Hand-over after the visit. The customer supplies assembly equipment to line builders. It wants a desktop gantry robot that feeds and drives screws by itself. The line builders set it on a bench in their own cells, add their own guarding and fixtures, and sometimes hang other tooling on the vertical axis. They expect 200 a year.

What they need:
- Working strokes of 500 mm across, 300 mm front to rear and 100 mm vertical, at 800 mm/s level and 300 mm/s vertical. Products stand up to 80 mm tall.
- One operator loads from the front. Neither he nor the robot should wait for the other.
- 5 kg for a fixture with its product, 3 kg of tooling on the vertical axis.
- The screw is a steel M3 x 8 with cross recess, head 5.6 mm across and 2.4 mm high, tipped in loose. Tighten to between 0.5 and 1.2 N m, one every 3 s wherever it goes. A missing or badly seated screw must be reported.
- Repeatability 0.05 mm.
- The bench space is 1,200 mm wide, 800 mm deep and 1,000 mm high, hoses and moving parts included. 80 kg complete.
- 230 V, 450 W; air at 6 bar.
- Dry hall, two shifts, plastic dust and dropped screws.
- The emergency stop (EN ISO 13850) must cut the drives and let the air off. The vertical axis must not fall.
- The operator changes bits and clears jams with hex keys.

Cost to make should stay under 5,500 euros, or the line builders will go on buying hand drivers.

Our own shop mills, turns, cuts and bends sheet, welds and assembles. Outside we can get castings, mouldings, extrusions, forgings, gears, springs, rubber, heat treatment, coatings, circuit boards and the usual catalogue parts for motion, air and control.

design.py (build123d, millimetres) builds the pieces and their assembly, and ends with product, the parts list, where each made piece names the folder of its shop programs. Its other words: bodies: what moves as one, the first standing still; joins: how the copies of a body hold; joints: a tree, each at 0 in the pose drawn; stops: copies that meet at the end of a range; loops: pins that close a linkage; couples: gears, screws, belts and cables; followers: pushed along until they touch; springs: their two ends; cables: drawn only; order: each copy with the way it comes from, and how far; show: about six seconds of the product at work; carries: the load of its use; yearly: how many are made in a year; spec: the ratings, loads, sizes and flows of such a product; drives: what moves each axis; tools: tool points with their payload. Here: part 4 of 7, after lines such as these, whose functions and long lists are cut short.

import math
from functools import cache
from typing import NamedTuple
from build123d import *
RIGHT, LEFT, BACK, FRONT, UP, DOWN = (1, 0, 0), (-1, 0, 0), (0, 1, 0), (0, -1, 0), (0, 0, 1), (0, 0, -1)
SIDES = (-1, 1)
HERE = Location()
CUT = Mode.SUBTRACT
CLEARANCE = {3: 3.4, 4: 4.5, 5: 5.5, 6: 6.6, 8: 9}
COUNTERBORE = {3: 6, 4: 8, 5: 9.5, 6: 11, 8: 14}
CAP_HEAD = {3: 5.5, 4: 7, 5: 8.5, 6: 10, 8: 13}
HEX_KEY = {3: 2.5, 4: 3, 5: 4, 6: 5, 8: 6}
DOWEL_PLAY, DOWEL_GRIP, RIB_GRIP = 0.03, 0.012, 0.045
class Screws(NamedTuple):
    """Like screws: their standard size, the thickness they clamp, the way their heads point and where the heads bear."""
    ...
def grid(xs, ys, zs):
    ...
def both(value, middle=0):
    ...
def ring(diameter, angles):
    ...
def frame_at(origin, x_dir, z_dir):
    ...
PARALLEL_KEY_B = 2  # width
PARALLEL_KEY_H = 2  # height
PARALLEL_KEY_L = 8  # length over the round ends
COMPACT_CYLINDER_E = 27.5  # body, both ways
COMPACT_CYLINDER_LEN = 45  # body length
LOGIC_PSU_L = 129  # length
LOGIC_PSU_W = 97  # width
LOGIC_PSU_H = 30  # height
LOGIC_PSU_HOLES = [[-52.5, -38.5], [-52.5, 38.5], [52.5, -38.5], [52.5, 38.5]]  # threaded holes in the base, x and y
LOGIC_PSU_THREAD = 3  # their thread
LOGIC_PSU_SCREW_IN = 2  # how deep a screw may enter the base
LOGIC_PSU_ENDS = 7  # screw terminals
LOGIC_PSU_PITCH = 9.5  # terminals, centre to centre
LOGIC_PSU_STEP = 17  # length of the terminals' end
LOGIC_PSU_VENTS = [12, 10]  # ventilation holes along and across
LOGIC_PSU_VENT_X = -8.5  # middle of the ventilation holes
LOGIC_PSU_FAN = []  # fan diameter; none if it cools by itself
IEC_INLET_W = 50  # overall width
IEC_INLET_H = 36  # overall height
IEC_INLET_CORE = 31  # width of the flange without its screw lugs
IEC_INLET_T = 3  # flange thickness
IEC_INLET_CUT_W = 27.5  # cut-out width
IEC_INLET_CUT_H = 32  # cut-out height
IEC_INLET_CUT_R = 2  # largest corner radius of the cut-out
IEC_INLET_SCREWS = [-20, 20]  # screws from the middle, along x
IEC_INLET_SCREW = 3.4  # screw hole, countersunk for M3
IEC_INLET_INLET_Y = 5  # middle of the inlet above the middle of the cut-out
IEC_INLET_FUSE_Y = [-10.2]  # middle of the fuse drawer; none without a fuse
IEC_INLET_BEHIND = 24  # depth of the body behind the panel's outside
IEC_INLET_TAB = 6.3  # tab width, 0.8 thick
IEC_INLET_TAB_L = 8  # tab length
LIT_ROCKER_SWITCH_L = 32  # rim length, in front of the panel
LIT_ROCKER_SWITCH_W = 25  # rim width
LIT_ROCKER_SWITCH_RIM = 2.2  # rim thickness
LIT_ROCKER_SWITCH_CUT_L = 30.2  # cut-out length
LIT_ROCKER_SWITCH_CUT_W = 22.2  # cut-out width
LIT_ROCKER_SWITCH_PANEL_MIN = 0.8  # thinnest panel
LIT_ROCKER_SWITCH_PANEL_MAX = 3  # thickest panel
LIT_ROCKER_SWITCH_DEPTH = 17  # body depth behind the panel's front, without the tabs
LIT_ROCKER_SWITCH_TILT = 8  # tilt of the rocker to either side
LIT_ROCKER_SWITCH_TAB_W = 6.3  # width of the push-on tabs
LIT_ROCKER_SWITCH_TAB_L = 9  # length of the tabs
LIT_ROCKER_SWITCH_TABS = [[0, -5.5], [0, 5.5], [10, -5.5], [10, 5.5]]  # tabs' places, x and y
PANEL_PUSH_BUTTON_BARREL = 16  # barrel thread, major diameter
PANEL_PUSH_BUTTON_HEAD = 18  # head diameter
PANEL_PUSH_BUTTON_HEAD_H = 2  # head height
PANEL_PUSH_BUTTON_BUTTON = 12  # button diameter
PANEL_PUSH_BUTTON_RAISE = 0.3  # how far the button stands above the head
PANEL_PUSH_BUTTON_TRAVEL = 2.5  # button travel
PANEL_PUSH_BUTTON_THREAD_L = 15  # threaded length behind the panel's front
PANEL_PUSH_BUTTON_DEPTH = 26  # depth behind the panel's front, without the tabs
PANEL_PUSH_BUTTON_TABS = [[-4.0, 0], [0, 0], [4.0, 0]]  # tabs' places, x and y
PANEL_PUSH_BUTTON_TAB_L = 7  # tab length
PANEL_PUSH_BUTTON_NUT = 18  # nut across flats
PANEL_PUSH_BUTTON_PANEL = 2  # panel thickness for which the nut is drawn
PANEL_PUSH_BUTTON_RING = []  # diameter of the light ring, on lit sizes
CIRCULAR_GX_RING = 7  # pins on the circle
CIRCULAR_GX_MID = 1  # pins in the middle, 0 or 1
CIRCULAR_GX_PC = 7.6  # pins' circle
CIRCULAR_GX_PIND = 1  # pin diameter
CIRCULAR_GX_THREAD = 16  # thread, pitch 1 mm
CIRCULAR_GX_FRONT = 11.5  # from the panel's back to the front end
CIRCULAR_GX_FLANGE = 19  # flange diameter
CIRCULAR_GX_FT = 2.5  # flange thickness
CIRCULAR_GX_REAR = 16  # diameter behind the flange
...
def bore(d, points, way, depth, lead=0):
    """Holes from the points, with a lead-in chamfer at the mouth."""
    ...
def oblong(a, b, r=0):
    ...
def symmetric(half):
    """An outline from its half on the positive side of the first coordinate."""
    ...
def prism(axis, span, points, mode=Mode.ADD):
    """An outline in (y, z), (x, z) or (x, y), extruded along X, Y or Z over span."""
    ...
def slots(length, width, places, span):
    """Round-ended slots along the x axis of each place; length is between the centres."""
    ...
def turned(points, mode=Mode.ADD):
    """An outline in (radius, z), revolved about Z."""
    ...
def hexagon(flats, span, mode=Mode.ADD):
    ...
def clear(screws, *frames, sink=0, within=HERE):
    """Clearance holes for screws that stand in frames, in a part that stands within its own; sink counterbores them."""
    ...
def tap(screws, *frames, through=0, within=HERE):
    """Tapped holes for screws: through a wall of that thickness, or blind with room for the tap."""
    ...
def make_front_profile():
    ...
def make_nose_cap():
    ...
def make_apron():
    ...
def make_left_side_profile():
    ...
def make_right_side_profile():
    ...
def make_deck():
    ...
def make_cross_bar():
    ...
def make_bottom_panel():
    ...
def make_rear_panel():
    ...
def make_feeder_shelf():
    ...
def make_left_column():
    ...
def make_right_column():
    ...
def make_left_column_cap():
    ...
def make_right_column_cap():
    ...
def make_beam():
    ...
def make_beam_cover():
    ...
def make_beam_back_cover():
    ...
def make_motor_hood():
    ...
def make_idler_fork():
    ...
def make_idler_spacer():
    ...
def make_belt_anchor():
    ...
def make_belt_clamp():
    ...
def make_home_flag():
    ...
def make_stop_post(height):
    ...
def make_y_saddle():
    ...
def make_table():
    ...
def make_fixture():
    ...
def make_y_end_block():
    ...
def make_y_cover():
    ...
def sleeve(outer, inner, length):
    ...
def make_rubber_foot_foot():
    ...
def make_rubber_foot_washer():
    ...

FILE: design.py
def make_logic_psu_supply():
    edge = LOGIC_PSU_L / 2 - LOGIC_PSU_STEP  # the cover ends here, the terminals begin
    side = -LOGIC_PSU_W / 2 + 3 + LOGIC_PSU_ENDS * LOGIC_PSU_PITCH / 2  # middle of the terminals
    low = Align.CENTER, Align.CENTER, Align.MIN
    with BuildPart() as supply:
        with Locations((-LOGIC_PSU_STEP / 2, 0, 0)):
            Box(LOGIC_PSU_L - LOGIC_PSU_STEP, LOGIC_PSU_W, LOGIC_PSU_H, align=low)
        Box(LOGIC_PSU_L, LOGIC_PSU_W, 1.5, align=low)
        with Locations((edge + LOGIC_PSU_STEP / 2 - 1, side, 0)):
            Box(LOGIC_PSU_STEP - 2, LOGIC_PSU_ENDS * LOGIC_PSU_PITCH + 1.5, LOGIC_PSU_H - 13, align=low)
        with Locations(*[(edge + LOGIC_PSU_STEP / 2 - 1, side + (k - LOGIC_PSU_ENDS / 2) * LOGIC_PSU_PITCH, 0) for k in range(LOGIC_PSU_ENDS + 1)]):
            Box(LOGIC_PSU_STEP - 2, 1.5, LOGIC_PSU_H - 5, align=low)
        with Locations(*[(edge + LOGIC_PSU_STEP / 2, side + (k + 0.5 - LOGIC_PSU_ENDS / 2) * LOGIC_PSU_PITCH, LOGIC_PSU_H - 13) for k in range(LOGIC_PSU_ENDS)]):
            Cylinder(LOGIC_PSU_PITCH * 0.35, 2.5, align=low)  # terminal screws
        with Locations(*[(edge + LOGIC_PSU_STEP / 2, side + (k + 0.5 - LOGIC_PSU_ENDS / 2) * LOGIC_PSU_PITCH, LOGIC_PSU_H - 10.5) for k in range(LOGIC_PSU_ENDS)]):
            Box(LOGIC_PSU_PITCH * 0.6, 1, 1.6, mode=Mode.SUBTRACT)
        with Locations(Location((edge, LOGIC_PSU_W / 2 - 5, LOGIC_PSU_H / 2), (0, 90, 0))):
            Cylinder(2.5, 4, align=low)  # trims the output voltage
        with Locations((LOGIC_PSU_VENT_X, 0, LOGIC_PSU_H)):
            with GridLocations(8, 8, *LOGIC_PSU_VENTS):
                Cylinder(2.5, 2, mode=Mode.SUBTRACT)
        for fan in LOGIC_PSU_FAN:
            with BuildSketch(Plane.XY.offset(LOGIC_PSU_H)):
                with Locations((-LOGIC_PSU_L / 2 + fan / 2 + 8, 0)):
                    for r in (1, 0.78, 0.56):
                        Circle(r * fan / 2)
                        Circle(r * fan / 2 - 4, mode=Mode.SUBTRACT)
                    Rectangle(fan, 3, mode=Mode.SUBTRACT)
                    Rectangle(3, fan, mode=Mode.SUBTRACT)
            extrude(amount=-1, mode=Mode.SUBTRACT)
        with Locations(*[(x, y, 0) for x, y in LOGIC_PSU_HOLES]):
            Cylinder(LOGIC_PSU_THREAD / 2, LOGIC_PSU_SCREW_IN, align=low, mode=Mode.SUBTRACT)
    return supply.part


def make_logic_psu_terminal_cover():
    edge = LOGIC_PSU_L / 2 - LOGIC_PSU_STEP
    with BuildPart() as cover:
        with Locations((edge + 0.3, -LOGIC_PSU_W / 2 + 3 + LOGIC_PSU_ENDS * LOGIC_PSU_PITCH / 2, LOGIC_PSU_H - 0.5)):
            Box(LOGIC_PSU_STEP - 0.3, LOGIC_PSU_ENDS * LOGIC_PSU_PITCH + 1.5, 1.2, align=(Align.MIN, Align.CENTER, Align.MAX))
        with Locations((LOGIC_PSU_L / 2, -LOGIC_PSU_W / 2 + 3 + LOGIC_PSU_ENDS * LOGIC_PSU_PITCH / 2, LOGIC_PSU_H - 0.5)):
            Box(1.2, LOGIC_PSU_ENDS * LOGIC_PSU_PITCH + 1.5, 7, align=(Align.MAX, Align.CENTER, Align.MAX))
    return cover.part


def make_iec_inlet_inlet():
    floor = IEC_INLET_T - 16.5  # the pins stand on it
    with BuildPart() as inlet:
        with BuildSketch():
            RectangleRounded(IEC_INLET_CORE, IEC_INLET_H, 2)
            for x in IEC_INLET_SCREWS:
                with Locations((x, 0)):
                    Circle(IEC_INLET_W / 2 - abs(x))
            make_hull()
        extrude(amount=IEC_INLET_T)
        with BuildSketch():
            RectangleRounded(IEC_INLET_CUT_W - 0.4, IEC_INLET_CUT_H - 0.4, IEC_INLET_CUT_R + 0.3)
        extrude(amount=-IEC_INLET_BEHIND)
        with BuildSketch(Plane.XY.offset(IEC_INLET_T)):
            with Locations((0, IEC_INLET_INLET_Y)):
                Polygon((-12.3, -8.3), (12.3, -8.3), (12.3, 3.3), (7.3, 8.3), (-7.3, 8.3), (-12.3, 3.3), align=None)
        extrude(amount=-16.5, mode=Mode.SUBTRACT)
        with Locations((-7, IEC_INLET_INLET_Y - 2, floor - 0.5), (7, IEC_INLET_INLET_Y - 2, floor - 0.5), (0, IEC_INLET_INLET_Y + 2, floor - 0.5)):
            Box(2, 4, 15.5, align=(Align.CENTER, Align.CENTER, Align.MIN))
        with Locations((-7, IEC_INLET_INLET_Y - 2, -IEC_INLET_BEHIND), (7, IEC_INLET_INLET_Y - 2, -IEC_INLET_BEHIND), (0, IEC_INLET_INLET_Y + 2, -IEC_INLET_BEHIND)):
            Box(0.8, IEC_INLET_TAB, 2 * IEC_INLET_TAB_L)
        for x in IEC_INLET_SCREWS:
            with Locations((x, 0, IEC_INLET_T)):
                CounterSinkHole(IEC_INLET_SCREW / 2, 3.36, counter_sink_angle=90)
        for y in IEC_INLET_FUSE_Y:
            with BuildSketch(Plane.XY.offset(IEC_INLET_T)):
                with Locations((0, y)):
                    Rectangle(24, 8)
                    Rectangle(23, 7, mode=Mode.SUBTRACT)
                with Locations((0, y + 3)):
                    Rectangle(7, 2)  # notch to pull the drawer out
            extrude(amount=-1.5, mode=Mode.SUBTRACT)
    return inlet.part


def make_lit_rocker_switch_housing():
    with BuildPart() as housing:
        with Locations((0, 0, LIT_ROCKER_SWITCH_RIM / 2)):
            Box(LIT_ROCKER_SWITCH_L, LIT_ROCKER_SWITCH_W, LIT_ROCKER_SWITCH_RIM)
        fillet(housing.edges().filter_by(Axis.Z), 1)
        chamfer(housing.faces().sort_by(Axis.Z)[-1].edges(), 0.5)
        with Locations((0, 0, -LIT_ROCKER_SWITCH_DEPTH / 2)):
            Box(LIT_ROCKER_SWITCH_CUT_L - 0.3, LIT_ROCKER_SWITCH_CUT_W - 0.3, LIT_ROCKER_SWITCH_DEPTH)
        with BuildSketch(Plane.XZ):  # snap wedges at both ends; their slopes take every panel thickness
            end = LIT_ROCKER_SWITCH_CUT_L / 2
            Polygon((end - 0.2, -LIT_ROCKER_SWITCH_PANEL_MIN), (end + 0.1, -LIT_ROCKER_SWITCH_PANEL_MIN), (end + 0.6, -LIT_ROCKER_SWITCH_PANEL_MAX), (end - 0.2, -LIT_ROCKER_SWITCH_DEPTH * 0.65), align=None)
            mirror(about=Plane.YZ)
        extrude(amount=LIT_ROCKER_SWITCH_CUT_W * 0.22, both=True)
        with Locations((0, 0, -2.5 - LIT_ROCKER_SWITCH_L / 10)):  # well for the rocker
            Box(LIT_ROCKER_SWITCH_CUT_L - 2.3, LIT_ROCKER_SWITCH_CUT_W - 1.7, LIT_ROCKER_SWITCH_L, align=(Align.CENTER, Align.CENTER, Align.MIN), mode=Mode.SUBTRACT)
        with Locations(Location((0, 0, LIT_ROCKER_SWITCH_RIM / 2), (90, 0, 0))):
            Cylinder(0.65, LIT_ROCKER_SWITCH_CUT_W - 0.8, mode=Mode.SUBTRACT)  # the rocker's pivots snap in here
        with Locations(*[(x, y, -LIT_ROCKER_SWITCH_DEPTH - LIT_ROCKER_SWITCH_TAB_L / 2) for x, y in LIT_ROCKER_SWITCH_TABS]):
            Box(0.8, LIT_ROCKER_SWITCH_TAB_W, LIT_ROCKER_SWITCH_TAB_L)
        with Locations(*[Location((x, y, -LIT_ROCKER_SWITCH_DEPTH - LIT_ROCKER_SWITCH_TAB_L * 0.6), (0, 90, 0)) for x, y in LIT_ROCKER_SWITCH_TABS]):
            Cylinder(LIT_ROCKER_SWITCH_TAB_W / 7, 2, mode=Mode.SUBTRACT)
    return housing.part


def make_lit_rocker_switch_rocker():
    r, slope = LIT_ROCKER_SWITCH_CUT_L / 2 - 1.3, math.tan(math.radians(LIT_ROCKER_SWITCH_TILT))
    top = LIT_ROCKER_SWITCH_RIM / 2 + 0.3  # height of the V's bottom above the pivot
    with BuildPart() as level:
        with BuildSketch(Plane.XZ):
            Circle(r)
            Polygon((0, top), (r, top + r * slope), (r, -2), (-r, -2), (-r, top + r * slope), align=None, mode=Mode.INTERSECT)
        extrude(amount=LIT_ROCKER_SWITCH_CUT_W / 2 - 1, both=True)
        with Locations(Location((0, 0, 0), (90, 0, 0))):
            Cylinder(0.6, LIT_ROCKER_SWITCH_CUT_W - 0.9)
        with BuildSketch(Plane(Location((0.55 * r, 0, top + 0.55 * r * slope), (0, -LIT_ROCKER_SWITCH_TILT, 0)))):
            Rectangle(r * 0.4, 0.6)  # I: on
        extrude(amount=-0.2, mode=Mode.SUBTRACT)
        with BuildSketch(Plane(Location((-0.55 * r, 0, top + 0.55 * r * slope), (0, LIT_ROCKER_SWITCH_TILT, 0)))):
            Circle(r * 0.2)  # O: off
            Circle(r * 0.2 - 0.5, mode=Mode.SUBTRACT)
        extrude(amount=-0.2, mode=Mode.SUBTRACT)
    with BuildPart() as rocker:
        with Locations(Location((0, 0, LIT_ROCKER_SWITCH_RIM / 2), (0, -LIT_ROCKER_SWITCH_TILT, 0))):
            add(level.part)
    return rocker.part


def make_panel_push_button_body():
    with BuildPart() as body:
        with Locations((0, 0, PANEL_PUSH_BUTTON_HEAD_H / 2)):
            Cylinder(PANEL_PUSH_BUTTON_HEAD / 2, PANEL_PUSH_BUTTON_HEAD_H)
        chamfer(body.edges().sort_by(Axis.Z)[-1], 0.8)
        with Locations((0, 0, -PANEL_PUSH_BUTTON_THREAD_L / 2)):
            Cylinder(PANEL_PUSH_BUTTON_BARREL / 2, PANEL_PUSH_BUTTON_THREAD_L)
        with Locations((0, 0, -PANEL_PUSH_BUTTON_DEPTH / 2)):
            Cylinder(PANEL_PUSH_BUTTON_BARREL / 2 - 1, PANEL_PUSH_BUTTON_DEPTH)  # plastic switch block
        with Locations(*[(x, y, -PANEL_PUSH_BUTTON_DEPTH - PANEL_PUSH_BUTTON_TAB_L / 2) for x, y in PANEL_PUSH_BUTTON_TABS]):
            Box(0.5, 2.2 if PANEL_PUSH_BUTTON_BARREL < 14 else 2.8, PANEL_PUSH_BUTTON_TAB_L)
        with Locations(*[Location((x, y, -PANEL_PUSH_BUTTON_DEPTH - PANEL_PUSH_BUTTON_TAB_L + 2), (0, 90, 0)) for x, y in PANEL_PUSH_BUTTON_TABS]):
            Cylinder(0.6, 1, mode=Mode.SUBTRACT)
        for ring in PANEL_PUSH_BUTTON_RING:  # light ring round the button
            with Locations((0, 0, PANEL_PUSH_BUTTON_HEAD_H)):
                Cylinder(ring / 2, 0.5, mode=Mode.SUBTRACT)
        with Locations((0, 0, PANEL_PUSH_BUTTON_HEAD_H - 2.6 - PANEL_PUSH_BUTTON_TRAVEL)):
            Cylinder(PANEL_PUSH_BUTTON_BUTTON / 2 + 0.1, 9, align=(Align.CENTER, Align.CENTER, Align.MIN), mode=Mode.SUBTRACT)
    return body.part


def make_panel_push_button_button():
    with BuildPart() as button:
        with Locations((0, 0, PANEL_PUSH_BUTTON_HEAD_H - 2.5)):
            Cylinder(PANEL_PUSH_BUTTON_BUTTON / 2, 2.5 + PANEL_PUSH_BUTTON_RAISE, align=(Align.CENTER, Align.CENTER, Align.MIN))
        fillet(button.edges().sort_by(Axis.Z)[-1], 0.25)
    return button.part


def make_panel_push_button_nut():
    with BuildPart() as nut:
        with BuildSketch(Plane.XY.offset(-PANEL_PUSH_BUTTON_PANEL)):
            RegularPolygon(PANEL_PUSH_BUTTON_NUT / 2, 6, major_radius=False)
            Circle(PANEL_PUSH_BUTTON_BARREL / 2 + 0.04, mode=Mode.SUBTRACT)
        extrude(amount=-3)
    return nut.part


def make_circular_gx_shell():
    with BuildPart() as shell:
        with BuildSketch(Plane.XY.offset(-CIRCULAR_GX_BACK)):
            Circle(CIRCULAR_GX_REAR / 2)
        extrude(amount=CIRCULAR_GX_BACK)
        with BuildSketch(Plane.XY.offset(-CIRCULAR_GX_FT)):
            Circle(CIRCULAR_GX_FLANGE / 2)
        extrude(amount=CIRCULAR_GX_FT)
        with BuildSketch():
            Circle(CIRCULAR_GX_THREAD / 2)
        extrude(amount=CIRCULAR_GX_FRONT)
        chamfer(shell.faces().sort_by(Axis.Z)[-1].edges(), 0.4)
        Cylinder(CIRCULAR_GX_INSIDE / 2, 3 * CIRCULAR_GX_L, mode=Mode.SUBTRACT)
        with Locations((0, CIRCULAR_GX_INSIDE / 2, 0)):  # the slot for the plug's key
            Box(2.2, 1.2, CIRCULAR_GX_FRONT + 1, align=(Align.CENTER, Align.CENTER, Align.MIN), mode=Mode.SUBTRACT)
    return shell.part


def make_circular_gx_insert():
    with BuildPart() as insert:
        with Locations((0, 0, -CIRCULAR_GX_BACK)):
            Cylinder(CIRCULAR_GX_INSIDE / 2 - 0.03, CIRCULAR_GX_BACK + 1, align=(Align.CENTER, Align.CENTER, Align.MIN))
        with PolarLocations(CIRCULAR_GX_PC / 2, CIRCULAR_GX_RING, start_angle=90 + 180 / CIRCULAR_GX_RING):
            Cylinder(CIRCULAR_GX_PIND / 2 + 0.03, 3 * CIRCULAR_GX_L, mode=Mode.SUBTRACT)
        if CIRCULAR_GX_MID:
            Cylinder(CIRCULAR_GX_PIND / 2 + 0.03, 3 * CIRCULAR_GX_L, mode=Mode.SUBTRACT)
    return insert.part


def make_circular_gx_pins():
    with BuildPart() as pins:
        with BuildSketch(Plane.XY.offset(-CIRCULAR_GX_BACK - CIRCULAR_GX_CUP)) as ends:
            with PolarLocations(CIRCULAR_GX_PC / 2, CIRCULAR_GX_RING, start_angle=90 + 180 / CIRCULAR_GX_RING):
                Circle(CIRCULAR_GX_PIND / 2)
            if CIRCULAR_GX_MID:
                Circle(CIRCULAR_GX_PIND / 2)
        extrude(amount=CIRCULAR_GX_L - 2)
        chamfer(pins.faces().group_by(Axis.Z)[-1].edges(), 0.2 * CIRCULAR_GX_PIND)
        with BuildSketch(Plane.XY.offset(-CIRCULAR_GX_BACK - CIRCULAR_GX_CUP)):  # hollow ends for the solder
            with PolarLocations(CIRCULAR_GX_PC / 2, CIRCULAR_GX_RING, start_angle=90 + 180 / CIRCULAR_GX_RING):
                Circle(0.32 * CIRCULAR_GX_PIND)
            if CIRCULAR_GX_MID:
                Circle(0.32 * CIRCULAR_GX_PIND)
        extrude(amount=CIRCULAR_GX_CUP - 0.5, mode=Mode.SUBTRACT)
    return pins.part


def make_circular_gx_nut():
    with BuildPart() as nut:
        with BuildSketch(Plane.XY.offset(2)):
            RegularPolygon(CIRCULAR_GX_NUT / 2, 6, major_radius=False)
            Circle(CIRCULAR_GX_THREAD / 2 + 0.04, mode=Mode.SUBTRACT)
        extrude(amount=CIRCULAR_GX_NUTT)
    return nut.part


# ---- Other bought parts
@cache
def make_screw(size):
    screw = Screws(size, 0, UP, [])
    kind, d, r, length = size.split()[0], screw.d, screw.d / 2, screw.length
    tip = [(0, -length), (r - 0.12 * d, -length), (r, 0.12 * d - length)]
    head, key = {
        "ISO4762": ([(r, 0), (CAP_HEAD[d] / 2, 0), (CAP_HEAD[d] / 2, 0.9 * d), (CAP_HEAD[d] / 2 - 0.1 * d, d), (0, d)], HEX_KEY[d]),
        "ISO7380": ([(r, 0), (0.95 * d, 0), (0.95 * d, 0.1 * d), (0.75 * d, 0.36 * d), (0.42 * d, 0.55 * d), (0, 0.55 * d)], HEX_KEY[d] - 0.5),
        "ISO10642": ([(r, -0.62 * d), (1.12 * d, 0), (0, 0)], HEX_KEY[d] - 0.5),
        "ISO4026": ([(r, 0), (0, 0)], d / 2),
    }[kind]
    with BuildPart() as part:
        turned(tip + head)
        hexagon(key, (head[-1][1] - 0.45 * d, head[-1][1]), CUT)
    return part.part


def make_shoulder_screw(length):
    with BuildPart() as part:
        turned([(0, -8), (1.5, -8), (2, -7.5), (2, -1.5), (1.5, -1.5), (1.5, 0), (ROD_D / 2, 0), (ROD_D / 2, length), (4, length), (4, length + 3), (0, length + 3)])
        hexagon(HEX_KEY[3], (length + 1, length + 3), CUT)
    return part.part


def make_nut(d, flats, height):
    with BuildPart() as part:
        hexagon(flats, (0, height))
        rounds(d, [HERE], (0, height), CUT)
    return part.part


def revolved(points):
    with BuildPart() as part:
        turned(points)
    return part.part


def make_lock_nut(d, flats):
    with BuildPart() as part:
        hexagon(flats, (0, 0.8 * d))
        turned([(0, 0.8 * d), (0.47 * flats, 0.8 * d), (0.47 * flats, d + 0.5), (0.4 * flats, d + 1), (0, d + 1)])
        rounds(d, [HERE], (0, d + 1), CUT)
    return part.part


def make_clinch_nut():
    return revolved([(2, -0.9), (CLINCH_HOLE / 2, -0.9), (CLINCH_HOLE / 2, 0), (3.95, 0), (3.95, 2), (2, 2)])


def make_grooved_pin(d, length):
    with BuildPart() as part:
        add(make_dowel(d, length))
        rounds(0.8, [Pos(x, y, 0) for x, y in ring(d - 0.8 + 2 * RIB_GRIP, range(0, 360, 120))], (1, length / 2))  # the grooves' ridges, as driven
    return part.part


def make_dowel(d, length):
    r, lead = d / 2, d / 10
    return revolved([(0, 0), (r - lead, 0), (r, lead), (r, length - lead), (r - lead, length), (0, length)])


def make_standoff():
    with BuildPart() as part:
        hexagon(5.5, (0, STANDOFF))
        rounds(3, [HERE], (-STANDOFF_STUDS.length, 0))
        rounds(3, [HERE], (1.2, STANDOFF), CUT)
    return part.part


def make_bumper():
    stud = BUMPER_STUDS[0]
    return revolved([(0, -stud.length), (stud.d / 2, -stud.length), (stud.d / 2, 0), (BUMPER_D / 2, 0), (BUMPER_D / 2, BUMPER_L, 1), (0, BUMPER_L)])


def make_feeder_pad():
    r, stud = PAD_STUDS.d / 2, PAD_STUDS.length  # each stud has its own plate, with rubber alone between them
    return revolved([(0, stud), (r, stud), (r, 0), (PAD_D / 2, 0), (PAD_D / 2, -PAD_H), (r, -PAD_H), (r, -PAD_H - stud), (0, -PAD_H - stud)])


def make_cable_bush(d, length):
    inside, outside = d / 2 - min(1, d / 8), d / 2 + RIB_GRIP
    return revolved([(inside, -length), (outside, -length), (outside, 0), (d / 2 + 1, 0), (d / 2 + 1, 1), (inside, 1, 0.8)])


def make_hole_plug(d):
    return revolved([(d / 2 - 1, 0), (d / 2 - 1, -3.5), (d / 2 + RIB_GRIP, -3.5), (d / 2 + RIB_GRIP, 0), (d / 2 + 1, 0), (d / 2, 0.8), (0, 0.8), (0, 0)])


def make_edge_strip(window, t):
    """A U-section round a window in a sheet that lies between z = -t and 0."""
    (x0, x1), (y0, y1), r = window

    def rim(grow):
        return oblong((x0 - grow, x1 + grow), (y0 - grow, y1 + grow), r + grow)

    with BuildPart() as part:
        prism("Z", (-t, 0), rim(0))
        prism("Z", (0, 0.8), rim(2))
        prism("Z", (-t - 0.8, -t), rim(2))
        prism("Z", (-t - 0.8, 0.8), rim(-0.8), CUT)
    return part.part


def rail_section(guide, play=0):
    w, h = guide.rail_w / 2 + play, guide.rail_h
    return symmetric([(w, 0), (w, 0.45 * h), (w - 1, 0.62 * h), (w, 0.8 * h), (w, h + play)])


def make_rail(guide, length, holes):
    with BuildPart() as part:
        prism("X", both(length / 2), rail_section(guide))
        clear(rail_screws(guide, "ISO4762 M3x10", holes, [0]), sink=RAIL_SINK)
    return part.part


def block_holes(guide):
    return grid(both(guide.holes[0] / 2), both(guide.holes[1] / 2), [guide.height])


def make_guide_block(guide):
    gap = guide.height / 4
    with BuildPart() as part:
        block(both(guide.steel / 2), both(guide.width / 2), (gap, guide.height))
        block(both(guide.length / 2), both(guide.width / 2 - 0.4), (gap, guide.height - 0.6))  # end caps with their wipers
        prism("X", both(guide.length), rail_section(guide, 0.05), CUT)
        bore(3, block_holes(guide), DOWN, guide.thread)
    return part.part


def motor_plug(stack):
    return (-MOTOR_SIDE / 2 - 12, 0, -stack - 4)


def make_stepper(stack):
    """A closed-loop NEMA 23 stepper: flange, stack, encoder cap, and one keyed plug for phases and encoder."""
    s, plug = MOTOR_SIDE / 2, motor_plug(stack)
    with BuildPart() as part:
        prism("Z", (-stack - ENCODER_L, 0), oblong(both(s), both(s), 4))
        for x in SIDES:
            for y in SIDES:
                prism("Z", (-stack - ENCODER_L, -MOTOR_FLANGE), oblong((x * 18.8, x * 40), (y * 18.8, y * 40), 4.7), CUT)
        rounds(MOTOR_PILOT, [HERE], (0, 1.2))
        block((plug[0], -s), both(12), both(6, plug[2]))
        rounds(5.1, MOTOR_SCREWS.seats(), (-MOTOR_FLANGE, 0), CUT)
        rounds(SHAFT_D + 0.06, [HERE], (-stack - 10, 2), CUT)
        rounds(36.4, [HERE], (13.9 - stack, -11.9), CUT)
    return part.part


def make_stepper_rotor(stack):
    r = SHAFT_D / 2
    with BuildPart() as part:
        turned([(0, -stack - 8), (r, -stack - 8), (r, 14 - stack), (18, 14 - stack), (18, -12), (r, -12), (r, SHAFT_L - 0.5), (r - 0.5, SHAFT_L), (0, SHAFT_L)])
        block(both(r), (SHAFT_FLAT, r), (2.5, SHAFT_L), CUT)
    return part.part


def toothed_rim(bottom, width, flange=FLANGE_D):
    """Twenty HTD 3M grooves between two flanges."""
    face = (bottom + FLANGE_T, bottom + FLANGE_T + width + 2 * BELT_PLAY)
    angles = [90 + 360 / TEETH * (k + TOOTH_PHASE / BELT_PITCH) for k in range(TEETH)]
    rounds(2 * BELT_LAND, [HERE], face)
    rounds(2.1, [Pos(x, y, 0) for x, y in ring(2 * BELT_LAND - 0.6, angles)], face, CUT)
    rounds(flange, [Pos(0, 0, bottom), Pos(0, 0, face[1])], (0, FLANGE_T))


def make_pulley(width, flange=FLANGE_D):
    with BuildPart() as part:
        toothed_rim(HUB_L, width, flange)
        rounds(HUB_D, [HERE], (0, HUB_L))
        bore(SHAFT_D, [(0, 0, 0)], UP, 30)
        bore(3, [(0, 0, HUB_L / 2)], BACK, HUB_D)
    return part.part


def make_idler():
    with BuildPart() as part:
        toothed_rim(-IDLER_HALF, BELT_W)
        rounds(9.6, [HERE], both(IDLER_HALF), CUT)
        rounds(10.99, [Pos(0, 0, z) for z in both(IDLER_HALF - 2.5)], both(2.5), CUT)
    return part.part


def make_belt(centres, width):
    """The belt round a motor pulley at the origin and a second pulley at x = -centres."""
    radius, half = TEETH * BELT_PITCH / (2 * math.pi), centres + TEETH * BELT_PITCH / 2

    def point(s, r):
        if s >= half:
            x, y = point(s - half, r)
            return -centres - x, -y
        turn = max(s - centres, 0) / radius
        return -min(s, centres) - r * math.sin(turn), r * math.cos(turn)

    tooth = [(-0.9, BELT_LAND + 0.02), (0, BELT_LAND - TOOTH_H), (0.9, BELT_LAND + 0.02)]  # triangular teeth
    inside = [point(TOOTH_PHASE + k * BELT_PITCH + s, r) for k in range(round(2 * half / BELT_PITCH)) for s, r in tooth]
    with BuildSketch() as back:
        with Locations((-centres / 2, 0)):
            SlotCenterToCenter(centres, 2 * BELT_BACK)
    with BuildPart() as part:
        extrude(Pos(0, 0, -width / 2) * Face(back.wire(), [Wire.make_polygon(inside)]), width, dir=UP)
    return part.part


def make_ball_screw():
    (low, high), r, end = SCREW_THREAD, SCREW_D / 2, MOTOR_PLATE_Z[0] + SHAFT_L
    with BuildPart() as part:
        turned([(0, Z_SPAN[0] - 6), (3, Z_SPAN[0] - 6), (3, low), (r, low), (r, high), (5, high), (5, MOTOR_PLATE_Z[0]), (4, MOTOR_PLATE_Z[0]), (4, end), (0, end)])
        block(both(4), (-4, -SHAFT_FLAT), (MOTOR_PLATE_Z[0] + 2, end), CUT)  # flat for the pulley
        slots(PARALLEL_KEY_L - PARALLEL_KEY_B, PARALLEL_KEY_B, [BRAKE_KEY], (0, PARALLEL_KEY_H))
    return part.part


def make_ball_nut():
    with BuildPart() as part:
        rounds(40, [HERE], (NUT_SEAT, NUT_SEAT + 10))
        block(both(20), both(15), (NUT_SEAT, NUT_SEAT + 10), Mode.INTERSECT)
        rounds(NUT_D, [HERE], (NUT_SEAT - 30, NUT_SEAT))
        bore(SCREW_D + 0.1, [(0, 0, NUT_SEAT + 10)], DOWN, 40)
        clear(BALL_NUT_SCREWS)
    return part.part


def make_home_sensor():
    with BuildPart() as part:
        block(both(4), both(14), (0, 3))
        block(both(4), both(6.7), (0, 18))
        block(both(4), both(2.5), (8, 18), CUT)
        clear(SENSOR_SCREWS)
    return part.part


def chain_knuckle(x, toward, outer):
    """A pair of side plates round the pin at x: the outer pair has the holes, the inner one the pins."""
    r, middle = LINK_H / 2, (LINK_IN + LINK_OUT) / 2
    span = (middle, LINK_OUT) if outer else (LINK_IN, middle - 0.15)
    ends = along(BACK, [(x, 0, 0)]) + along(FRONT, [(x, 0, 0)])
    rounds(LINK_H, ends, span)
    for s in SIDES:
        block((x, x + toward * (r + 1)), (s * span[0], s * span[1]), both(r))
        block((x + toward * (r + 0.5), x + toward * LINK_PITCH / 2), (s * LINK_IN, s * LINK_OUT), both(r))
    if outer:
        rounds(LINK_PIN + 0.2, ends, span, CUT)
    else:
        rounds(LINK_PIN, ends, (LINK_IN, LINK_OUT - 0.5))


def make_chain_link():
    with BuildPart() as part:
        chain_knuckle(0, 1, outer=False)
        chain_knuckle(LINK_PITCH, -1, outer=True)
        for s in SIDES:
            block(both(8, LINK_PITCH / 2), both(LINK_IN - 0.3), (s * (LINK_H / 2 - 2.5), s * LINK_H / 2))
            block(both(2.5, LINK_PITCH / 2), both(LINK_IN), (s * (LINK_H / 2 - 2.5), s * LINK_H / 2))
    return part.part


def make_chain_end(outer):
    with BuildPart() as part:
        chain_knuckle(0, 1, outer)
        block((LINK_H / 2 + 0.3, 35), both(LINK_OUT), (CHAIN_SEAT, CHAIN_SEAT + 3))
        clear(CHAIN_END_SCREWS)
    return part.part


def make_screwdriver():
    r = DRIVER_D / 2
    with BuildPart() as part:
        turned([(0, SHELF_TOP), (r, SHELF_TOP, 2), (r, DRIVER_TOP - 30, 60), (13, DRIVER_TOP, 3), (0, DRIVER_TOP)])
        prism("Y", (-r, 3 - r), oblong(both(7), (278, 346), 5), CUT)
        for z in (274, 332, 368):  # the shell's screw wells
            rounds(4, [Pos(0, 0, z) * Rot(0, 0, turn) * Rot(90, 0, 0) for turn in (-40, 40)], (r - 3, r), CUT)
    return part.part


def make_screwdriver_lever():
    with BuildPart() as part:
        prism("Y", (-DRIVER_D / 2 - 1.5, 3 - DRIVER_D / 2), oblong(both(7), (278, 346), 5))
    return part.part


def make_screwdriver_plug():
    z = DRIVER_TOP
    return revolved([(0, z), (10.5, z), (10.5, z + 8), (8, z + 10), (7, z + 34), (5, z + 64), (0, z + 64)])

def make_screwdriver_gear_case():
    z = NECK_BOTTOM
    return revolved([(6.03, z), (NECK_D / 2 - 1, z), (NECK_D / 2, z + 1), (NECK_D / 2, SHELF_TOP), (0, SHELF_TOP), (0, z + 30.1), (9.1, z + 30.1), (9.1, z + 19.9), (6.03, z + 19.9)])


def make_screwdriver_chuck():
    z = NECK_BOTTOM
    with BuildPart() as part:
        turned([(0, CHUCK_BOTTOM), (9, CHUCK_BOTTOM), (11.5, CHUCK_BOTTOM + 3), (12.5, z - 0.5), (6, z - 0.5), (6, z + 20), (9, z + 20), (9, z + 30), (0, z + 30)])
        hexagon(BIT_HEX, (CHUCK_BOTTOM, BIT_Z[1]), CUT)
        rounds(2.4, along(BACK, [(0, 0, BIT_Z[1] - 9.5)]), (BIT_HEX / 2 - 0.5, BIT_HEX))  # the ball that keeps the bit
    return part.part


def make_bit():
    tip, groove = BIT_Z[0], BIT_Z[1] - 9.5
    with BuildPart() as part:
        turned([(0, tip), (0.5, tip), (BIT_D / 2, tip + 4), (BIT_D / 2, tip + 72), (0, tip + 72)])
        hexagon(BIT_HEX, (tip + 72, BIT_Z[1]))
        turned(oblong((2.5, 4), both(1.5, groove)), CUT)
    return part.part


def make_speed_controller():
    with BuildPart() as part:
        turned([(0, -4), (2.5, -4), (2.5, 0), (4.5, 0), (4.5, 14), (2.5, 14), (2.5, 16), (3.5, 16), (3.5, 20), (0, 20)])
        rounds(10, along(LEFT, [(0, 0, 8)]), (0, 20))
    return part.part


def make_ring_sensor():
    with BuildPart() as part:
        prism("Z", (0, RING_SENSOR_T), [(-17, -17, 12), (40, -17, 3), (40, 17, 3), (-17, 17, 12)])
        bore(TUBE_D + 0.3, [(0, 0, 0)], UP, RING_SENSOR_T)
        clear(RING_SENSOR_SCREWS)
    return part.part


def make_reed_switch():
    with BuildPart() as part:
        block(REED_X, both(REED[1] / 2), both(REED[2] / 2))
    return part.part


def make_switch_band():
    """It runs round the barrel and over the switch's back."""
    r, corner = REED_X[0], Vector(REED_X[1], REED[1] / 2)
    leaves = math.degrees(math.atan2(corner.Y, corner.X) + math.acos(r / corner.length))
    with BuildPart() as part:
        for t, mode in ((REED_BAND_T, Mode.ADD), (0, CUT)):
            rounds(2 * (r + t), [HERE], both(3), mode)
            prism("Z", both(3), [*ring(2 * (r + t), (leaves, -leaves)), *((corner.X + t, y) for y in both(corner.Y + t))], mode)
    return part.part


def make_groove_switch():
    with BuildPart() as part:
        block((-COMPACT_CYLINDER_E / 2, 4.5 - COMPACT_CYLINDER_E / 2), both(2.6), both(10, COMPACT_CYLINDER_LEN / 2))
    return part.part


def make_depth_sensor():
    length, width, height = DEPTH_SENSOR_SIZE
    with BuildPart() as part:
        prism("Z", (0, height), oblong(length, both(width / 2), 1))
        slots(2, CLEARANCE[3], [Pos(x, y, 0) * Rot(0, 0, 90) for x, y, _ in DEPTH_SENSOR_SCREWS.points], (0, height))  # it is set to the seated screw
    return part.part


def make_brush():
    with BuildPart() as part:
        rounds(4, [HERE], (3.5, 16))
        prism("Y", both(2), symmetric([(3, 16), (BRUSH_HALF, 22), (BRUSH_HALF, BRUSH_REACH)]))
    return part.part


def make_vibrator():
    with BuildPart() as part:
        block(both(22), VIBRATOR_Y, (PLATE_T, 30))
        block(both(22), VIBRATOR_Y, (VIBRATOR_TOP - 12, VIBRATOR_TOP))
        block(both(16), (140, 180), (30, 46))  # coil
        for y in (VIBRATOR_Y[0] + 4, VIBRATOR_Y[1] - 12):  # leaf springs
            prism("X", both(18), [(y, 30), (y + 2, 30), (y + 8, VIBRATOR_TOP - 12), (y + 6, VIBRATOR_TOP - 12)])
        tap(VIBRATOR_SCREWS, through=10)
        tap(CARRIER_SCREWS, through=10)
    return part.part


def make_valve_island():
    with BuildPart() as part:
        block(both(48), both(22), (0, 18))
        for x in VALVE_X:
            block(both(7.5, x), both(24), (18, 45))
        rounds(10, [Pos(x, y, 0) for x, ports in zip(VALVE_X, VALVE_PORTS) for y in ports], (45, 55))
        clear(VALVE_SCREWS)
    return part.part


def make_regulator():
    with BuildPart() as part:
        block(both(25), both(8), (0, 3))
        block(both(14), both(14), (0, 32))
        rounds(24, along(BACK, [(0, 0, 17)]), (-40, 45))
        rounds(14, [HERE], (32, 62))  # push-in inlet for 8 mm hose
        rounds(20, [HERE], (38, 52))  # shut-off sleeve
        rounds(8, [Pos(0, 28, 0)], (17, 34))
        rounds(26, [Pos(0, 28, 0)], (34, 46))  # gauge
        clear(REGULATOR_SCREWS)
    return part.part


BLOW_REGULATOR_PORTS = grid([0], both(20), [15])


def make_blow_regulator():
    with BuildPart() as part:
        block(both(25), both(8), (0, 3))
        block(both(11), both(11), (0, 32))
        rounds(18, [HERE], (32, 62))  # knob
        rounds(10, along(BACK, BLOW_REGULATOR_PORTS[:1]), (0, 40))
        rounds(6, [Pos(0, 15, 0)], (15, 36))  # needle valve in the outlet
        clear(REGULATOR_SCREWS)
    return part.part


def make_hinge_case_leaf():
    with BuildPart() as part:
        block(both(10), (0, 14), (-2.5 - LID_OUT, 1.5 - LID_OUT))
        rounds(5, along(RIGHT, [(0, 0, 0)]), both(10))
        block(both(5.1), (-3, 3), (-5, 3), CUT)
        rounds(2, along(RIGHT, [(0, 0, 0)]), both(10))
        clear(HINGE_CASE_SCREWS)
    return part.part


def make_hinge_lid_leaf():
    with BuildPart() as part:
        block(both(10), (-19, -4), (-2.5, 0.5))
        block(both(5), (-4, 0), (-2.5, 0.5))
        rounds(5, along(RIGHT, [(0, 0, 0)]), both(5))
        rounds(2.1, along(RIGHT, [(0, 0, 0)]), both(5), CUT)
        tap(HINGE_LID_SCREWS, through=3)
    return part.part


def make_lid_knob():
    return revolved([(1.5, 0), (3.5, 0), (3.5, 5), (5, 7), (5, 10, 1), (0, 10), (0, 5.5), (1.5, 5.5)])


def make_stop_button():
    return revolved([(0, -42), (10, -42), (10, -16), (11, -16), (11, 0), (14.5, 0), (14.5, 5), (9, 7), (9, 12), (16.5, 13), (16.5, 21, 3), (8, 25, 15), (0, 25)])


def make_buzzer():
    return revolved([(0, -24), (8, -24), (8, 0), (9, 0), (9, 2, 1), (2, 2), (2, 0.5), (0, 0.5)])


def make_feeder_switch():
    x, y = (size / 2 for size in SMALL_ROCKER_CUT)
    with BuildPart() as part:
        prism("Z", (0, 2.2), oblong(both(x + 1.2), both(y + 1.4), 1))
        prism("Z", (-17, 0), oblong(both(x - 0.1), both(y - 0.1), 2.2))
        for s in SIDES:  # two sprung barbs, ramped to take up the sheet's coat
            prism("Y", both(3), [(s * (x - 0.2), -PANEL_T), (s * (x + 0.5), -PANEL_T - 0.5), (s * (x - 0.2), -PANEL_T - 8)])
            block((s * (x - 2.2), s * (x - 1)), both(3.5), (-PANEL_T - 10, -0.3), CUT)
    return part.part


def make_feeder_switch_rocker():
    x, y = SMALL_ROCKER_CUT[0] / 2 - 3, SMALL_ROCKER_CUT[1] / 2 - 2.5
    with BuildPart() as part:
        prism("Y", both(y), [(-x, 2.2), (x, 2.2), (x, 3), (0, 3.6), (-x, 6.5)])
    return part.part


def flanged_unit(body, flange, screws, terminals):
    """A boxed electrical unit on its mounting flange, with pluggable terminal rows on top."""
    with BuildPart() as part:
        block(both(flange[0] / 2), both(flange[1] / 2), (0, screws.grip))
        block(both(body[0] / 2), both(body[1] / 2), (0, body[2]))
        for x, y in terminals:
            block(x, y, (body[2], body[2] + TERMINAL_H))
        clear(screws)
    return part.part


TERMINAL_H = 8
STEPPER_DRIVE, CONTROLLER, RELAY, CONTACTOR, FILTER = (75, 102, 26), (152, 100, 22), (84, 45, 28), (45, 58, 49), (50, 64, 24)


def make_stepper_drive():
    return flanged_unit(STEPPER_DRIVE, (75, 122), DRIVE_SCREWS, [(both(32), both(5, y)) for y in both(44)])


def make_motion_controller():
    return flanged_unit(CONTROLLER, (174, 100), CONTROLLER_SCREWS, [(both(72), both(5, y)) for y in both(43)])


def make_safety_relay():
    return flanged_unit(RELAY, (106, 45), RELAY_SCREWS, [(both(38), both(4, y)) for y in both(17)])


def make_contactor():
    return flanged_unit(CONTACTOR, (45, 78), CONTACTOR_SCREWS, [(both(21), both(5, y)) for y in both(22)])


def make_mains_filter():
    return flanged_unit(FILTER, (50, 84), FILTER_SCREWS, [(both(18), both(4, y)) for y in both(26)])


def make_driver_supply():
    with BuildPart() as part:
        block(both(BRICK[0] / 2), both(BRICK[1] / 2), (0, BRICK[2]))
        fillet(part.edges(), 4)
        rounds(14, along(BACK, [(0, 0, BRICK[2] / 2)]), (-BRICK[1] / 2 - BRICK_SLEEVES[0], BRICK[1] / 2 + BRICK_SLEEVES[1]))  # cord sleeves
    return part.part


def make_mains_plug():
    with BuildPart() as part:
        prism("Z", both(9), symmetric([(6, 0), (7, 12), (17, 22, 8), (17, 44, 8)]))
        for x in both(6.35):
            block(both(0.75, x), (28, 34), (9, 25))
    return part.part


def make_bearing_nut():
    with BuildPart() as part:
        hexagon(14, (1, 6))
        rounds(13.5, [HERE], (0, 1))
        bore(10, [(0, 0, 0)], UP, 6)
    return part.part


def make_fan():
    with BuildPart() as part:
        prism("Z", (0, 25), oblong(both(30), both(30), 4))
        bore(57, [(0, 0, 0)], UP, 25)
        rounds(26, [HERE], (2, 25))
        block(both(29), both(1.5), (22, 25))
        for turn in range(0, 360, 72):
            with Locations(Rot(0, 0, turn) * Pos(19.5, 0, 11) * Rot(45, 0, 0)):
                Box(15, 18, 1)
        bore(4, grid(both(FAN_PITCH / 2), both(FAN_PITCH / 2), [0]), UP, 25)
    return part.part


HOSE_CLIPS = [frame_at((-COLUMN_OUT, COLUMN_Y[1] - 23, z), BACK, LEFT) for z in (350, 465)]


def make_hose_clip():
    with BuildPart() as part:
        prism("Z", (0, 2), oblong(both(11), both(11), 2))
        rounds(13, along(RIGHT, [(0, 0, 7.5)]), both(2))
        rounds(9, along(RIGHT, [(0, 0, 7.5)]), both(2), CUT)
    return part.part


# ---- Fastenings: name: (pattern, the body that it moves with, the frames that it stands in)
# Set screws, the belts' tension screws, and all screws on the carriages, the head and the feeder's track that have no lock nut, go in with threadlocker; the joins name it only on the slider's stud
AXIS_NAMES = ["y1", "y2", "x"]
SLIDES = ["left table", "right table", "x carriage", "z slide"]
FASTENINGS = {
    "cross bars": (BAR_SCREWS, "frame", BARS),
    "front profile": (FRONT_SCREWS, "frame", BARS[:1]),
    "apron": (APRON_SCREWS, "frame", [HERE]),
    "bottom panel front": (PAN_FRONT_SCREWS, "frame", [HERE]),
    "fan": (FAN_SCREWS, "frame", [HERE]),
    "shelf": (SHELF_SCREWS, "frame", [HERE]),
    "stepper drives": (DRIVE_SCREWS, "frame", [Pos(p) for p in DRIVE_AT]),
    "controller": (CONTROLLER_SCREWS, "frame", [Pos(CONTROLLER_AT)]),
    "relay": (RELAY_SCREWS, "frame", [Pos(RELAY_AT)]),
    "contactor": (CONTACTOR_SCREWS, "frame", [Pos(CONTACTOR_AT)]),
    "inlet": (INLET_SCREWS, "frame", [INLET]),
    "filter": (FILTER_SCREWS, "frame", [Pos(FILTER_AT)]),
    "motor supply": (MOTOR_SUPPLY_SCREWS, "frame", [MOTOR_SUPPLY]),
    "logic supply": (LOGIC_SUPPLY_SCREWS, "frame", [LOGIC_SUPPLY]),
    "earth": (EARTH_SCREW, "frame", EARTH_STUDS),
    **{f"{name} earth": (EARTH_SCREW, "frame", [bond]) for name, bond in zip(BONDED, EARTH_BONDS)},
    "base board": (BOARD_SCREWS, "frame", [BASE_BOARD]),
    "beam back cover": (BACK_COVER_SCREWS, "frame", [X_AXIS]),
    "motor hood": (HOOD_SCREWS, "frame", [X_AXIS]),
    "chain fixed end": (CHAIN_END_SCREWS, "frame", CHAIN_ENDS[:1]),
    "chain moving end": (MOVING_END_SCREWS, "x carriage", CHAIN_ENDS[1:]),
    "chain bracket": (CHAIN_BRACKET_SCREWS, "x carriage", [Z_UNIT]),
    "z body": (Z_BODY_SCREWS, "x carriage", [Z_UNIT]),
    "z rails": (Z_RAIL_SCREWS, "x carriage", [Z_RAILS]),
    "z blocks": (BLOCK_12_SCREWS, "z slide", Z_BLOCKS),
    "z flag": (FLAG_SCREWS, "z slide", FLAGS[3:]),
    "z sensor": (SENSOR_SCREWS, "x carriage", SENSORS[3:]),
    "z lower stop": (POST_SCREWS[0], "x carriage", STOP_POSTS[:1]),
    "z upper stop": (POST_SCREWS[1], "x carriage", STOP_POSTS[1:]),
    "z top cap": (TOP_CAP_SCREWS, "x carriage", [Z_UNIT]),
    "z bottom cap": (BOTTOM_CAP_SCREWS, "x carriage", [Z_UNIT]),
    "z cover top": (Z_COVER_SCREWS[Z_TOP], "x carriage", [Z_UNIT]),
    "z cover bottom": (Z_COVER_SCREWS[Z_BOTTOM], "x carriage", [Z_UNIT]),
    "ball nut": (BALL_NUT_SCREWS, "z slide", [BALL_SCREW]),
    "bearing block": (BEARING_BLOCK_SCREWS, "x carriage", [Z_UNIT]),
    "retainer": (RETAINER_SCREWS, "x carriage", [BALL_SCREW]),
    "brake": (BRAKE_SCREWS, "x carriage", [BALL_SCREW * BRAKE_SEAT]),
    "z motor plate": (MOTOR_PLATE_SCREWS, "x carriage", [Z_UNIT]),
    "z motor": (Z_MOTOR_SCREWS, "x carriage", [Z_UNIT]),
    "z motor pulley": (PULLEY_SCREW, "z rotor", Z_PULLEYS[:1]),
    "z screw pulley": (PULLEY_SCREW, "z screw", Z_PULLEYS[1:]),
    "front plate": (FRONT_PLATE_SCREWS, "z slide", CHEEKS),
    "tool plate": (TOOL_PLATE_SCREWS, "z slide", [HEAD]),
    "head rail": (HEAD_RAIL_SCREWS, "z slide", [HEAD * HEAD_RAIL]),
    "cylinder bracket": (CYLINDER_BRACKET_SCREWS, "z slide", [HEAD]),
    "stop block": (STOP_BLOCK_SCREWS, "z slide", [HEAD]),
    "stop screw": (STOP_SCREW, "z slide", [HEAD]),
    "abutment": (ABUTMENT_SCREWS, "z slide", [HEAD]),
    "depth sensor": (DEPTH_SENSOR_SCREWS, "z slide", [HEAD * DEPTH_SENSOR]),
    "push bar": (BLOCK_12_SCREWS, "push bar", [HEAD * PUSH_BLOCK]),
    "driver bracket": (BLOCK_12_SCREWS, "driver", [HEAD * DRIVER_BLOCK]),
    "driver clamp": (DRIVER_CLAMP_SCREWS, "driver", [HEAD]),
    "pinch": (PINCH_SCREW, "driver", [HEAD]),
    "nose bracket": (LONG_BLOCK_SCREWS, "nose", [HEAD * NOSE_BLOCK]),
    "nose": (NOSE_SCREWS, "nose", [HEAD]),
    "inlet clamp": (HOSE_CLAMP_SCREWS, "nose", HOSE_CLAMPS[:1]),
    "outlet clamp": (HOSE_CLAMP_SCREWS, "frame", HOSE_CLAMPS[1:]),
    "ring sensor": (RING_SENSOR_SCREWS, "nose", [RING_SENSOR]),
    "case lugs": (LUG_SCREW, "frame", [FEEDER * lug for lug in LUGS]),
    "escapement post": (UPRIGHT_SCREWS[POST_Y], "frame", [FEEDER]),
    "hopper wall": (UPRIGHT_SCREWS[HOPPER_WALL_Y], "frame", [FEEDER]),
    "wheel wall": (UPRIGHT_SCREWS[REAR_WALL_Y], "frame", [FEEDER]),
    "vibrator": (VIBRATOR_SCREWS, "frame", [FEEDER]),
    "carrier": (CARRIER_SCREWS, "frame", [FEEDER]),
    "track": (TRACK_SCREWS, "frame", [FEEDER]),
    "catch wings": (CATCH_SCREWS, "frame", [FEEDER * CATCH_WINGS[0]]),
    "wheel motor": (GEAR_MOTOR_SCREWS, "frame", [FEEDER * GEAR_MOTORS[0]]),
    "brush motor": (GEAR_MOTOR_SCREWS, "frame", [FEEDER * GEAR_MOTORS[1]]),
    "wheel": (HUB_SCREW, "wheel", [FEEDER * GEAR_MOTORS[0]]),
    "brush": (HUB_SCREW, "brush", [FEEDER * GEAR_MOTORS[1]]),
    "hopper posts": (HOPPER_POST_SCREWS, "frame", [FEEDER]),
    "wall posts": (WALL_POST_SCREWS, "frame", [FEEDER]),
    "escapement": (GATE_SCREWS, "frame", [FEEDER]),
    "escapement cover": (GATE_COVER_SCREWS, "frame", [FEEDER]),
    "escapement cylinder": (GATE_CYLINDER_SCREWS, "frame", [FEEDER * GATE_CYLINDER]),
    "slider stud": (SLIDER_STUD, "slider", [FEEDER * GATE_CYLINDER]),
    "valves": (VALVE_SCREWS, "frame", [FEEDER * Pos(VALVES_AT)]),
    "regulator": (REGULATOR_SCREWS, "frame", [FEEDER * REGULATOR, FEEDER * BLOW_REGULATOR]),
    "feeder board": (BOARD_SCREWS, "frame", [FEEDER * FEEDER_BOARD]),
    "case hinges": (HINGE_CASE_SCREWS, "frame", [FEEDER * hinge for hinge in HINGES]),
    "lid hinges": (HINGE_LID_SCREWS, "lid", [FEEDER * hinge for hinge in HINGES]),
    "lid knob": (KNOB_SCREW, "lid", [FEEDER]),
}
for k, (side, s) in enumerate(zip(("left", "right"), SIDES)):
    FASTENINGS |= {
        f"{side} nose cap": (NOSE_CAP_SCREWS[s], "frame", [HERE]),
        f"{side} deck": (DECK_SCREWS[s], "frame", [HERE]),
        f"{side} bottom panel": (PAN_SCREWS[s], "frame", [HERE]),
        f"{side} feet": (FOOT_SCREWS[s], "frame", [HERE]),
        f"{side} rear panel": (REAR_SCREWS[s], "frame", [HERE]),
        f"{side} column": (COLUMN_BOLTS[s], "frame", [HERE]),
        f"{side} beam": (BEAM_BOLTS[s], "frame", [HERE]),
        f"{side} column cap": (COLUMN_CAP_SCREWS, "frame", [COLUMN_CAPS[s]]),
        f"{side} beam cover": (BEAM_COVER_SCREWS[s], "frame", [HERE]),
        f"{side} case": (CASE_SCREWS[s], "frame", [FEEDER]),
        f"{side} hopper": (HOPPER_SCREWS[s], "frame", [FEEDER]),
        f"{side} motor box": (BOX_SCREWS[s], "x carriage", [Z_UNIT]),
        f"{side} cheek": (CHEEK_SCREWS, "z slide", [CHEEKS[k]]),
        f"{side} end blocks": (END_BLOCK_SCREWS, "frame", END_BLOCKS[2 * k:2 * k + 2]),
        f"{side} cover front": (Y_COVER_SCREWS, "frame", [END_BLOCKS[2 * k]]),
        f"{side} cover rear": (Y_COVER_SCREWS, "frame", [END_BLOCKS[2 * k + 1]]),
        f"{side} table": (TABLE_SCREWS, SLIDES[k], [CARRIAGES[k]]),
        f"{side} fixture": (FIXTURE_SCREWS, SLIDES[k], [CARRIAGES[k]]),
    }
for k, name in enumerate(AXIS_NAMES):
    FASTENINGS |= {
        f"{name} rails": (X_RAIL_SCREWS, "frame", [X_AXIS]) if name == "x" else (Y_RAIL_SCREWS, "frame", [Y_RAILS[k]]),
        f"{name} tension": (X_TENSION if name == "x" else Y_TENSION, "frame", [IDLERS[k]]),
        f"{name} fork": (FORK_LOCK, "frame", [IDLERS[k]]),
        f"{name} motor": (MOTOR_SCREWS, "frame", [MOTORS[k]]),
        f"{name} sensor": (SENSOR_SCREWS, "frame", [SENSORS[k]]),
        f"{name} pulley": (PULLEY_SCREW, f"{name} rotor", [PULLEYS[k]]),
        f"{name} blocks": (BLOCK_15_SCREWS, SLIDES[k], [CARRIAGES[k] * place for place in BLOCKS]),
        f"{name} clamp": (CLAMP_SCREWS, SLIDES[k], [CARRIAGES[k]]),
        f"{name} anchor": (ANCHOR_SCREWS, SLIDES[k], [CARRIAGES[k]]),
        f"{name} flag": (FLAG_SCREWS, SLIDES[k], [FLAGS[k]]),
    }

SCREW_KINDS = {"ISO4762": "Cap screw", "ISO7380": "Button screw", "ISO10642": "Countersunk screw", "ISO4026": "Set screw"}


def screw_name(size):
    kind, thread = size.split()
    return f"{SCREW_KINDS[kind]} {thread}"


SCREW_PLACES, SCREW_COPIES = {}, {}
for name, (pattern, _, frames) in FASTENINGS.items():
    places = SCREW_PLACES.setdefault(pattern.size, [])
    first = len(places)
    places += [seat for frame in frames for seat in pattern.seats(frame)]
    SCREW_COPIES[name] = [f"{screw_name(pattern.size)}-{k + 1}" for k in range(first, len(places))]


def placed(piece, places, frame=HERE):
    return [frame * (place if isinstance(place, Location) else Pos(place)) * piece for place in places]


def screws(size):
    return placed(make_screw(size), SCREW_PLACES[size])


def plug_places(*patterns):
    """Where screws' axes pass through the columns' outer walls."""
    return [Location(Plane((math.copysign(COLUMN_OUT, x), y, z), z_dir=(x, 0, 0))) for points in patterns for x, y, z in points]


BEARING_PAIR = [idler * Pos(0, 0, z) for idler in IDLERS for z in (-IDLER_HALF, IDLER_HALF - 5)]

BUTTONS, SOCKET = [*map(on_fascia, BUTTON_X)], on_fascia(SOCKET_X) * Pos(0, 0, -FASCIA_T)
BLOW_PORT = FEEDER * Pos(GATE_STROKE, DROP_Y, GATE_Z[1] + GATE_COVER_T)
FEEDER_NUTS = [*TRACK_SCREWS.nut_seats(), *CATCH_SCREWS.nut_seats(CATCH_WINGS[0]), *(seat for hinge in HINGES for seat in HINGE_CASE_SCREWS.nut_seats(hinge))]
JAWS = [HEAD * Rot(0, 0, turn) for turn in (0, 180)]
PLUG = frame_at((-279, -13, 57), (-3, 0, -4), FRONT)

if __name__ == "__main__":
    assembly = Compound(children=[
        make_deck(),  # Deck-1
        *placed(make_cross_bar(), BARS),  # Cross bar
        make_left_side_profile(),  # Left side profile-1
        make_right_side_profile(),  # Right side profile-1
        *placed(make_cable_bush(DUCT_D, BASE_HALF - DECK_HALF + COLUMN_WALL), [along((-s, 0, 0), [(s * DECK_HALF, COLUMN_MID, DUCT_Z)])[0] for s in SIDES]),  # Duct grommet
        Pos(DECK_WAY) * make_cable_bush(DECK_WAY_D, DECK_T),  # Deck grommet-1
        along(LEFT, [(BASE_HALF, BEAM_DUCT_Y, BEAM_Z)])[0] * make_cable_bush(DUCT_D, COLUMN_WALL),  # Column grommet-1
        *placed(make_cable_bush(SENSOR_WAY_D, WEB_T), SENSOR_WAYS),  # Sensor grommet
        make_front_profile(),  # Front profile-1
        *placed(make_nose_cap(), [(-BASE_HALF, 0, 0), (BASE_HALF - NOSE_CAP_T, 0, 0)]),  # Nose cap
        make_apron(),  # Apron-1
        make_bottom_panel(),  # Bottom panel-1
        make_rear_panel(),  # Rear panel-1
        *placed(make_clinch_nut(), PAN_NUTS + REAR_NUTS),  # Clinch nut
        make_feeder_shelf(),  # Feeder shelf-1
        *placed(make_rubber_foot_foot(), FEET),  # Foot
        *placed(make_rubber_foot_washer(), FEET),  # Foot washer
        make_left_column(),  # Left column-1
        make_right_column(),  # Right column-1
        COLUMN_CAPS[-1] * make_left_column_cap(),  # Left column cap-1
        COLUMN_CAPS[1] * make_right_column_cap(),  # Right column cap-1
        COLUMN_CAPS[-1] * Pos(0, 0, COLUMN_CAP_T) * make_edge_strip(CAP_WINDOW, COLUMN_CAP_T),  # Cap edge strip-1
        *placed(make_hole_plug(COUNTERBORE[8]), plug_places(*(bolts.points for bolts in COLUMN_BOLTS.values()))),  # Large hole plug
        *placed(make_hole_plug(COUNTERBORE[6]), plug_places(*(bolts.points for bolts in BEAM_BOLTS.values()), [IDLERS[2].position])),  # Small hole plug
        *placed(make_hose_clip(), HOSE_CLIPS),  # Hose clip
        X_AXIS * make_beam(),  # Beam-1
        *placed(make_dowel(4, 14), [place * Pos(0, 0, -8) for s in SIDES for place in along((s, 0, 0), BEAM_DOWELS[s])]),  # Beam dowel
        *placed(make_dowel(6, 16), [place * Pos(0, 0, COLUMN_WALL - 16) for s in SIDES for place in along((s, 0, 0), COLUMN_DOWELS[s])]),  # Column dowel
        X_AXIS * make_beam_cover(),  # Beam cover-1
        X_AXIS * make_beam_back_cover(),  # Beam back cover-1
        X_AXIS * make_motor_hood(),  # Motor hood-1

        *placed(make_rail(GUIDE_15, Y_DRIVE.rail, Y_DRIVE.rail_holes), [rails * Pos(0, v, 0) for rails in Y_RAILS for v in both(RAIL_OFFSET)]),  # Y rail
        *placed(make_dowel(4, 10), RAIL_PINS, Pos(0, 0, -RAIL_PIN_DEPTH)),  # Rail pin
        *placed(make_rail(GUIDE_15, X_DRIVE.rail, X_DRIVE.rail_holes), grid([0], both(RAIL_OFFSET), [0]), X_AXIS),  # X rail
        *placed(make_guide_block(GUIDE_15), [carriage * place for carriage in CARRIAGES for place in BLOCKS]),  # Large guide block
        *placed(make_stepper(XY_STACK), MOTORS),  # Axis motor
        *placed(make_stepper_rotor(XY_STACK), MOTORS),  # Axis motor rotor
        *placed(make_pulley(BELT_W), PULLEYS),  # Drive pulley
        *placed(make_belt(Y_DRIVE.motor - Y_DRIVE.idler, BELT_W), [motor * Pos(0, 0, WEB_T + BELT_MID) for motor in MOTORS[:2]]),  # Y belt
        MOTORS[2] * Pos(0, 0, WEB_T + BELT_MID) * make_belt(X_DRIVE.motor - X_DRIVE.idler, BELT_W),  # X belt-1
        *placed(make_idler(), IDLERS),  # Idler pulley
        *placed(make_idler_fork(), IDLERS),  # Idler fork
        *placed(sleeve(12, 4.3, WASHER_T), [seat * Pos(0, 0, -WASHER_T) for idler in IDLERS for seat in FORK_LOCK.seats(idler)]),  # Fork washer
        *placed(make_dowel(5, 2 * FORK_HALF), [idler * Pos(0, 0, -FORK_HALF) for idler in IDLERS]),  # Idler pin
        *placed(sleeve(6.9, 5, 5), BEARING_PAIR),  # Idler bearing inner ring
        *placed(sleeve(11, 7, 5), BEARING_PAIR),  # Idler bearing outer ring
        *placed(make_idler_spacer(), [idler * Pos(0, 0, 5 - IDLER_HALF) for idler in IDLERS]),  # Idler spacer
        *placed(sleeve(6.9, 5.1, SHIM_T), [idler * Pos(0, 0, z) for idler in IDLERS for z in (-IDLER_HALF - SHIM_T, IDLER_HALF)]),  # Idler shim
        *placed(make_belt_anchor(), CARRIAGES),  # Belt anchor
        *placed(make_belt_clamp(), CARRIAGES),  # Belt clamp
        *placed(make_home_sensor(), SENSORS),  # Home sensor
        *placed(make_home_flag(), FLAGS),  # Home flag
        *placed(make_bumper(), [seat for carriage in CARRIAGES for stud in BUMPER_STUDS for seat in stud.seats(carriage)]),  # Bumper
        STOP_POSTS[0] * make_stop_post(POST_HEIGHTS[0]),  # Stop post-1
        STOP_POSTS[1] * make_stop_post(POST_HEIGHTS[1]),  # Long stop post-1
        *placed(sleeve(BUFFER_D, BUFFER_BORE, BUFFER_H), BUFFERS),  # Buffer
        *placed(make_y_end_block(), END_BLOCKS),  # Y end block
        *placed(make_y_cover(), Y_AXES),  # Y cover
        *placed(make_y_saddle(), CARRIAGES[:2]),  # Y saddle
        *placed(make_table(), CARRIAGES[:2]),  # Table
        *placed(make_dowel(4, 14), [carriage * Pos(x, y, WING_Z[0]) for carriage in CARRIAGES[:2] for x, y, _ in TABLE_DOWELS]),  # Table dowel
        *placed(make_fixture(), CARRIAGES[:2]),  # Fixture
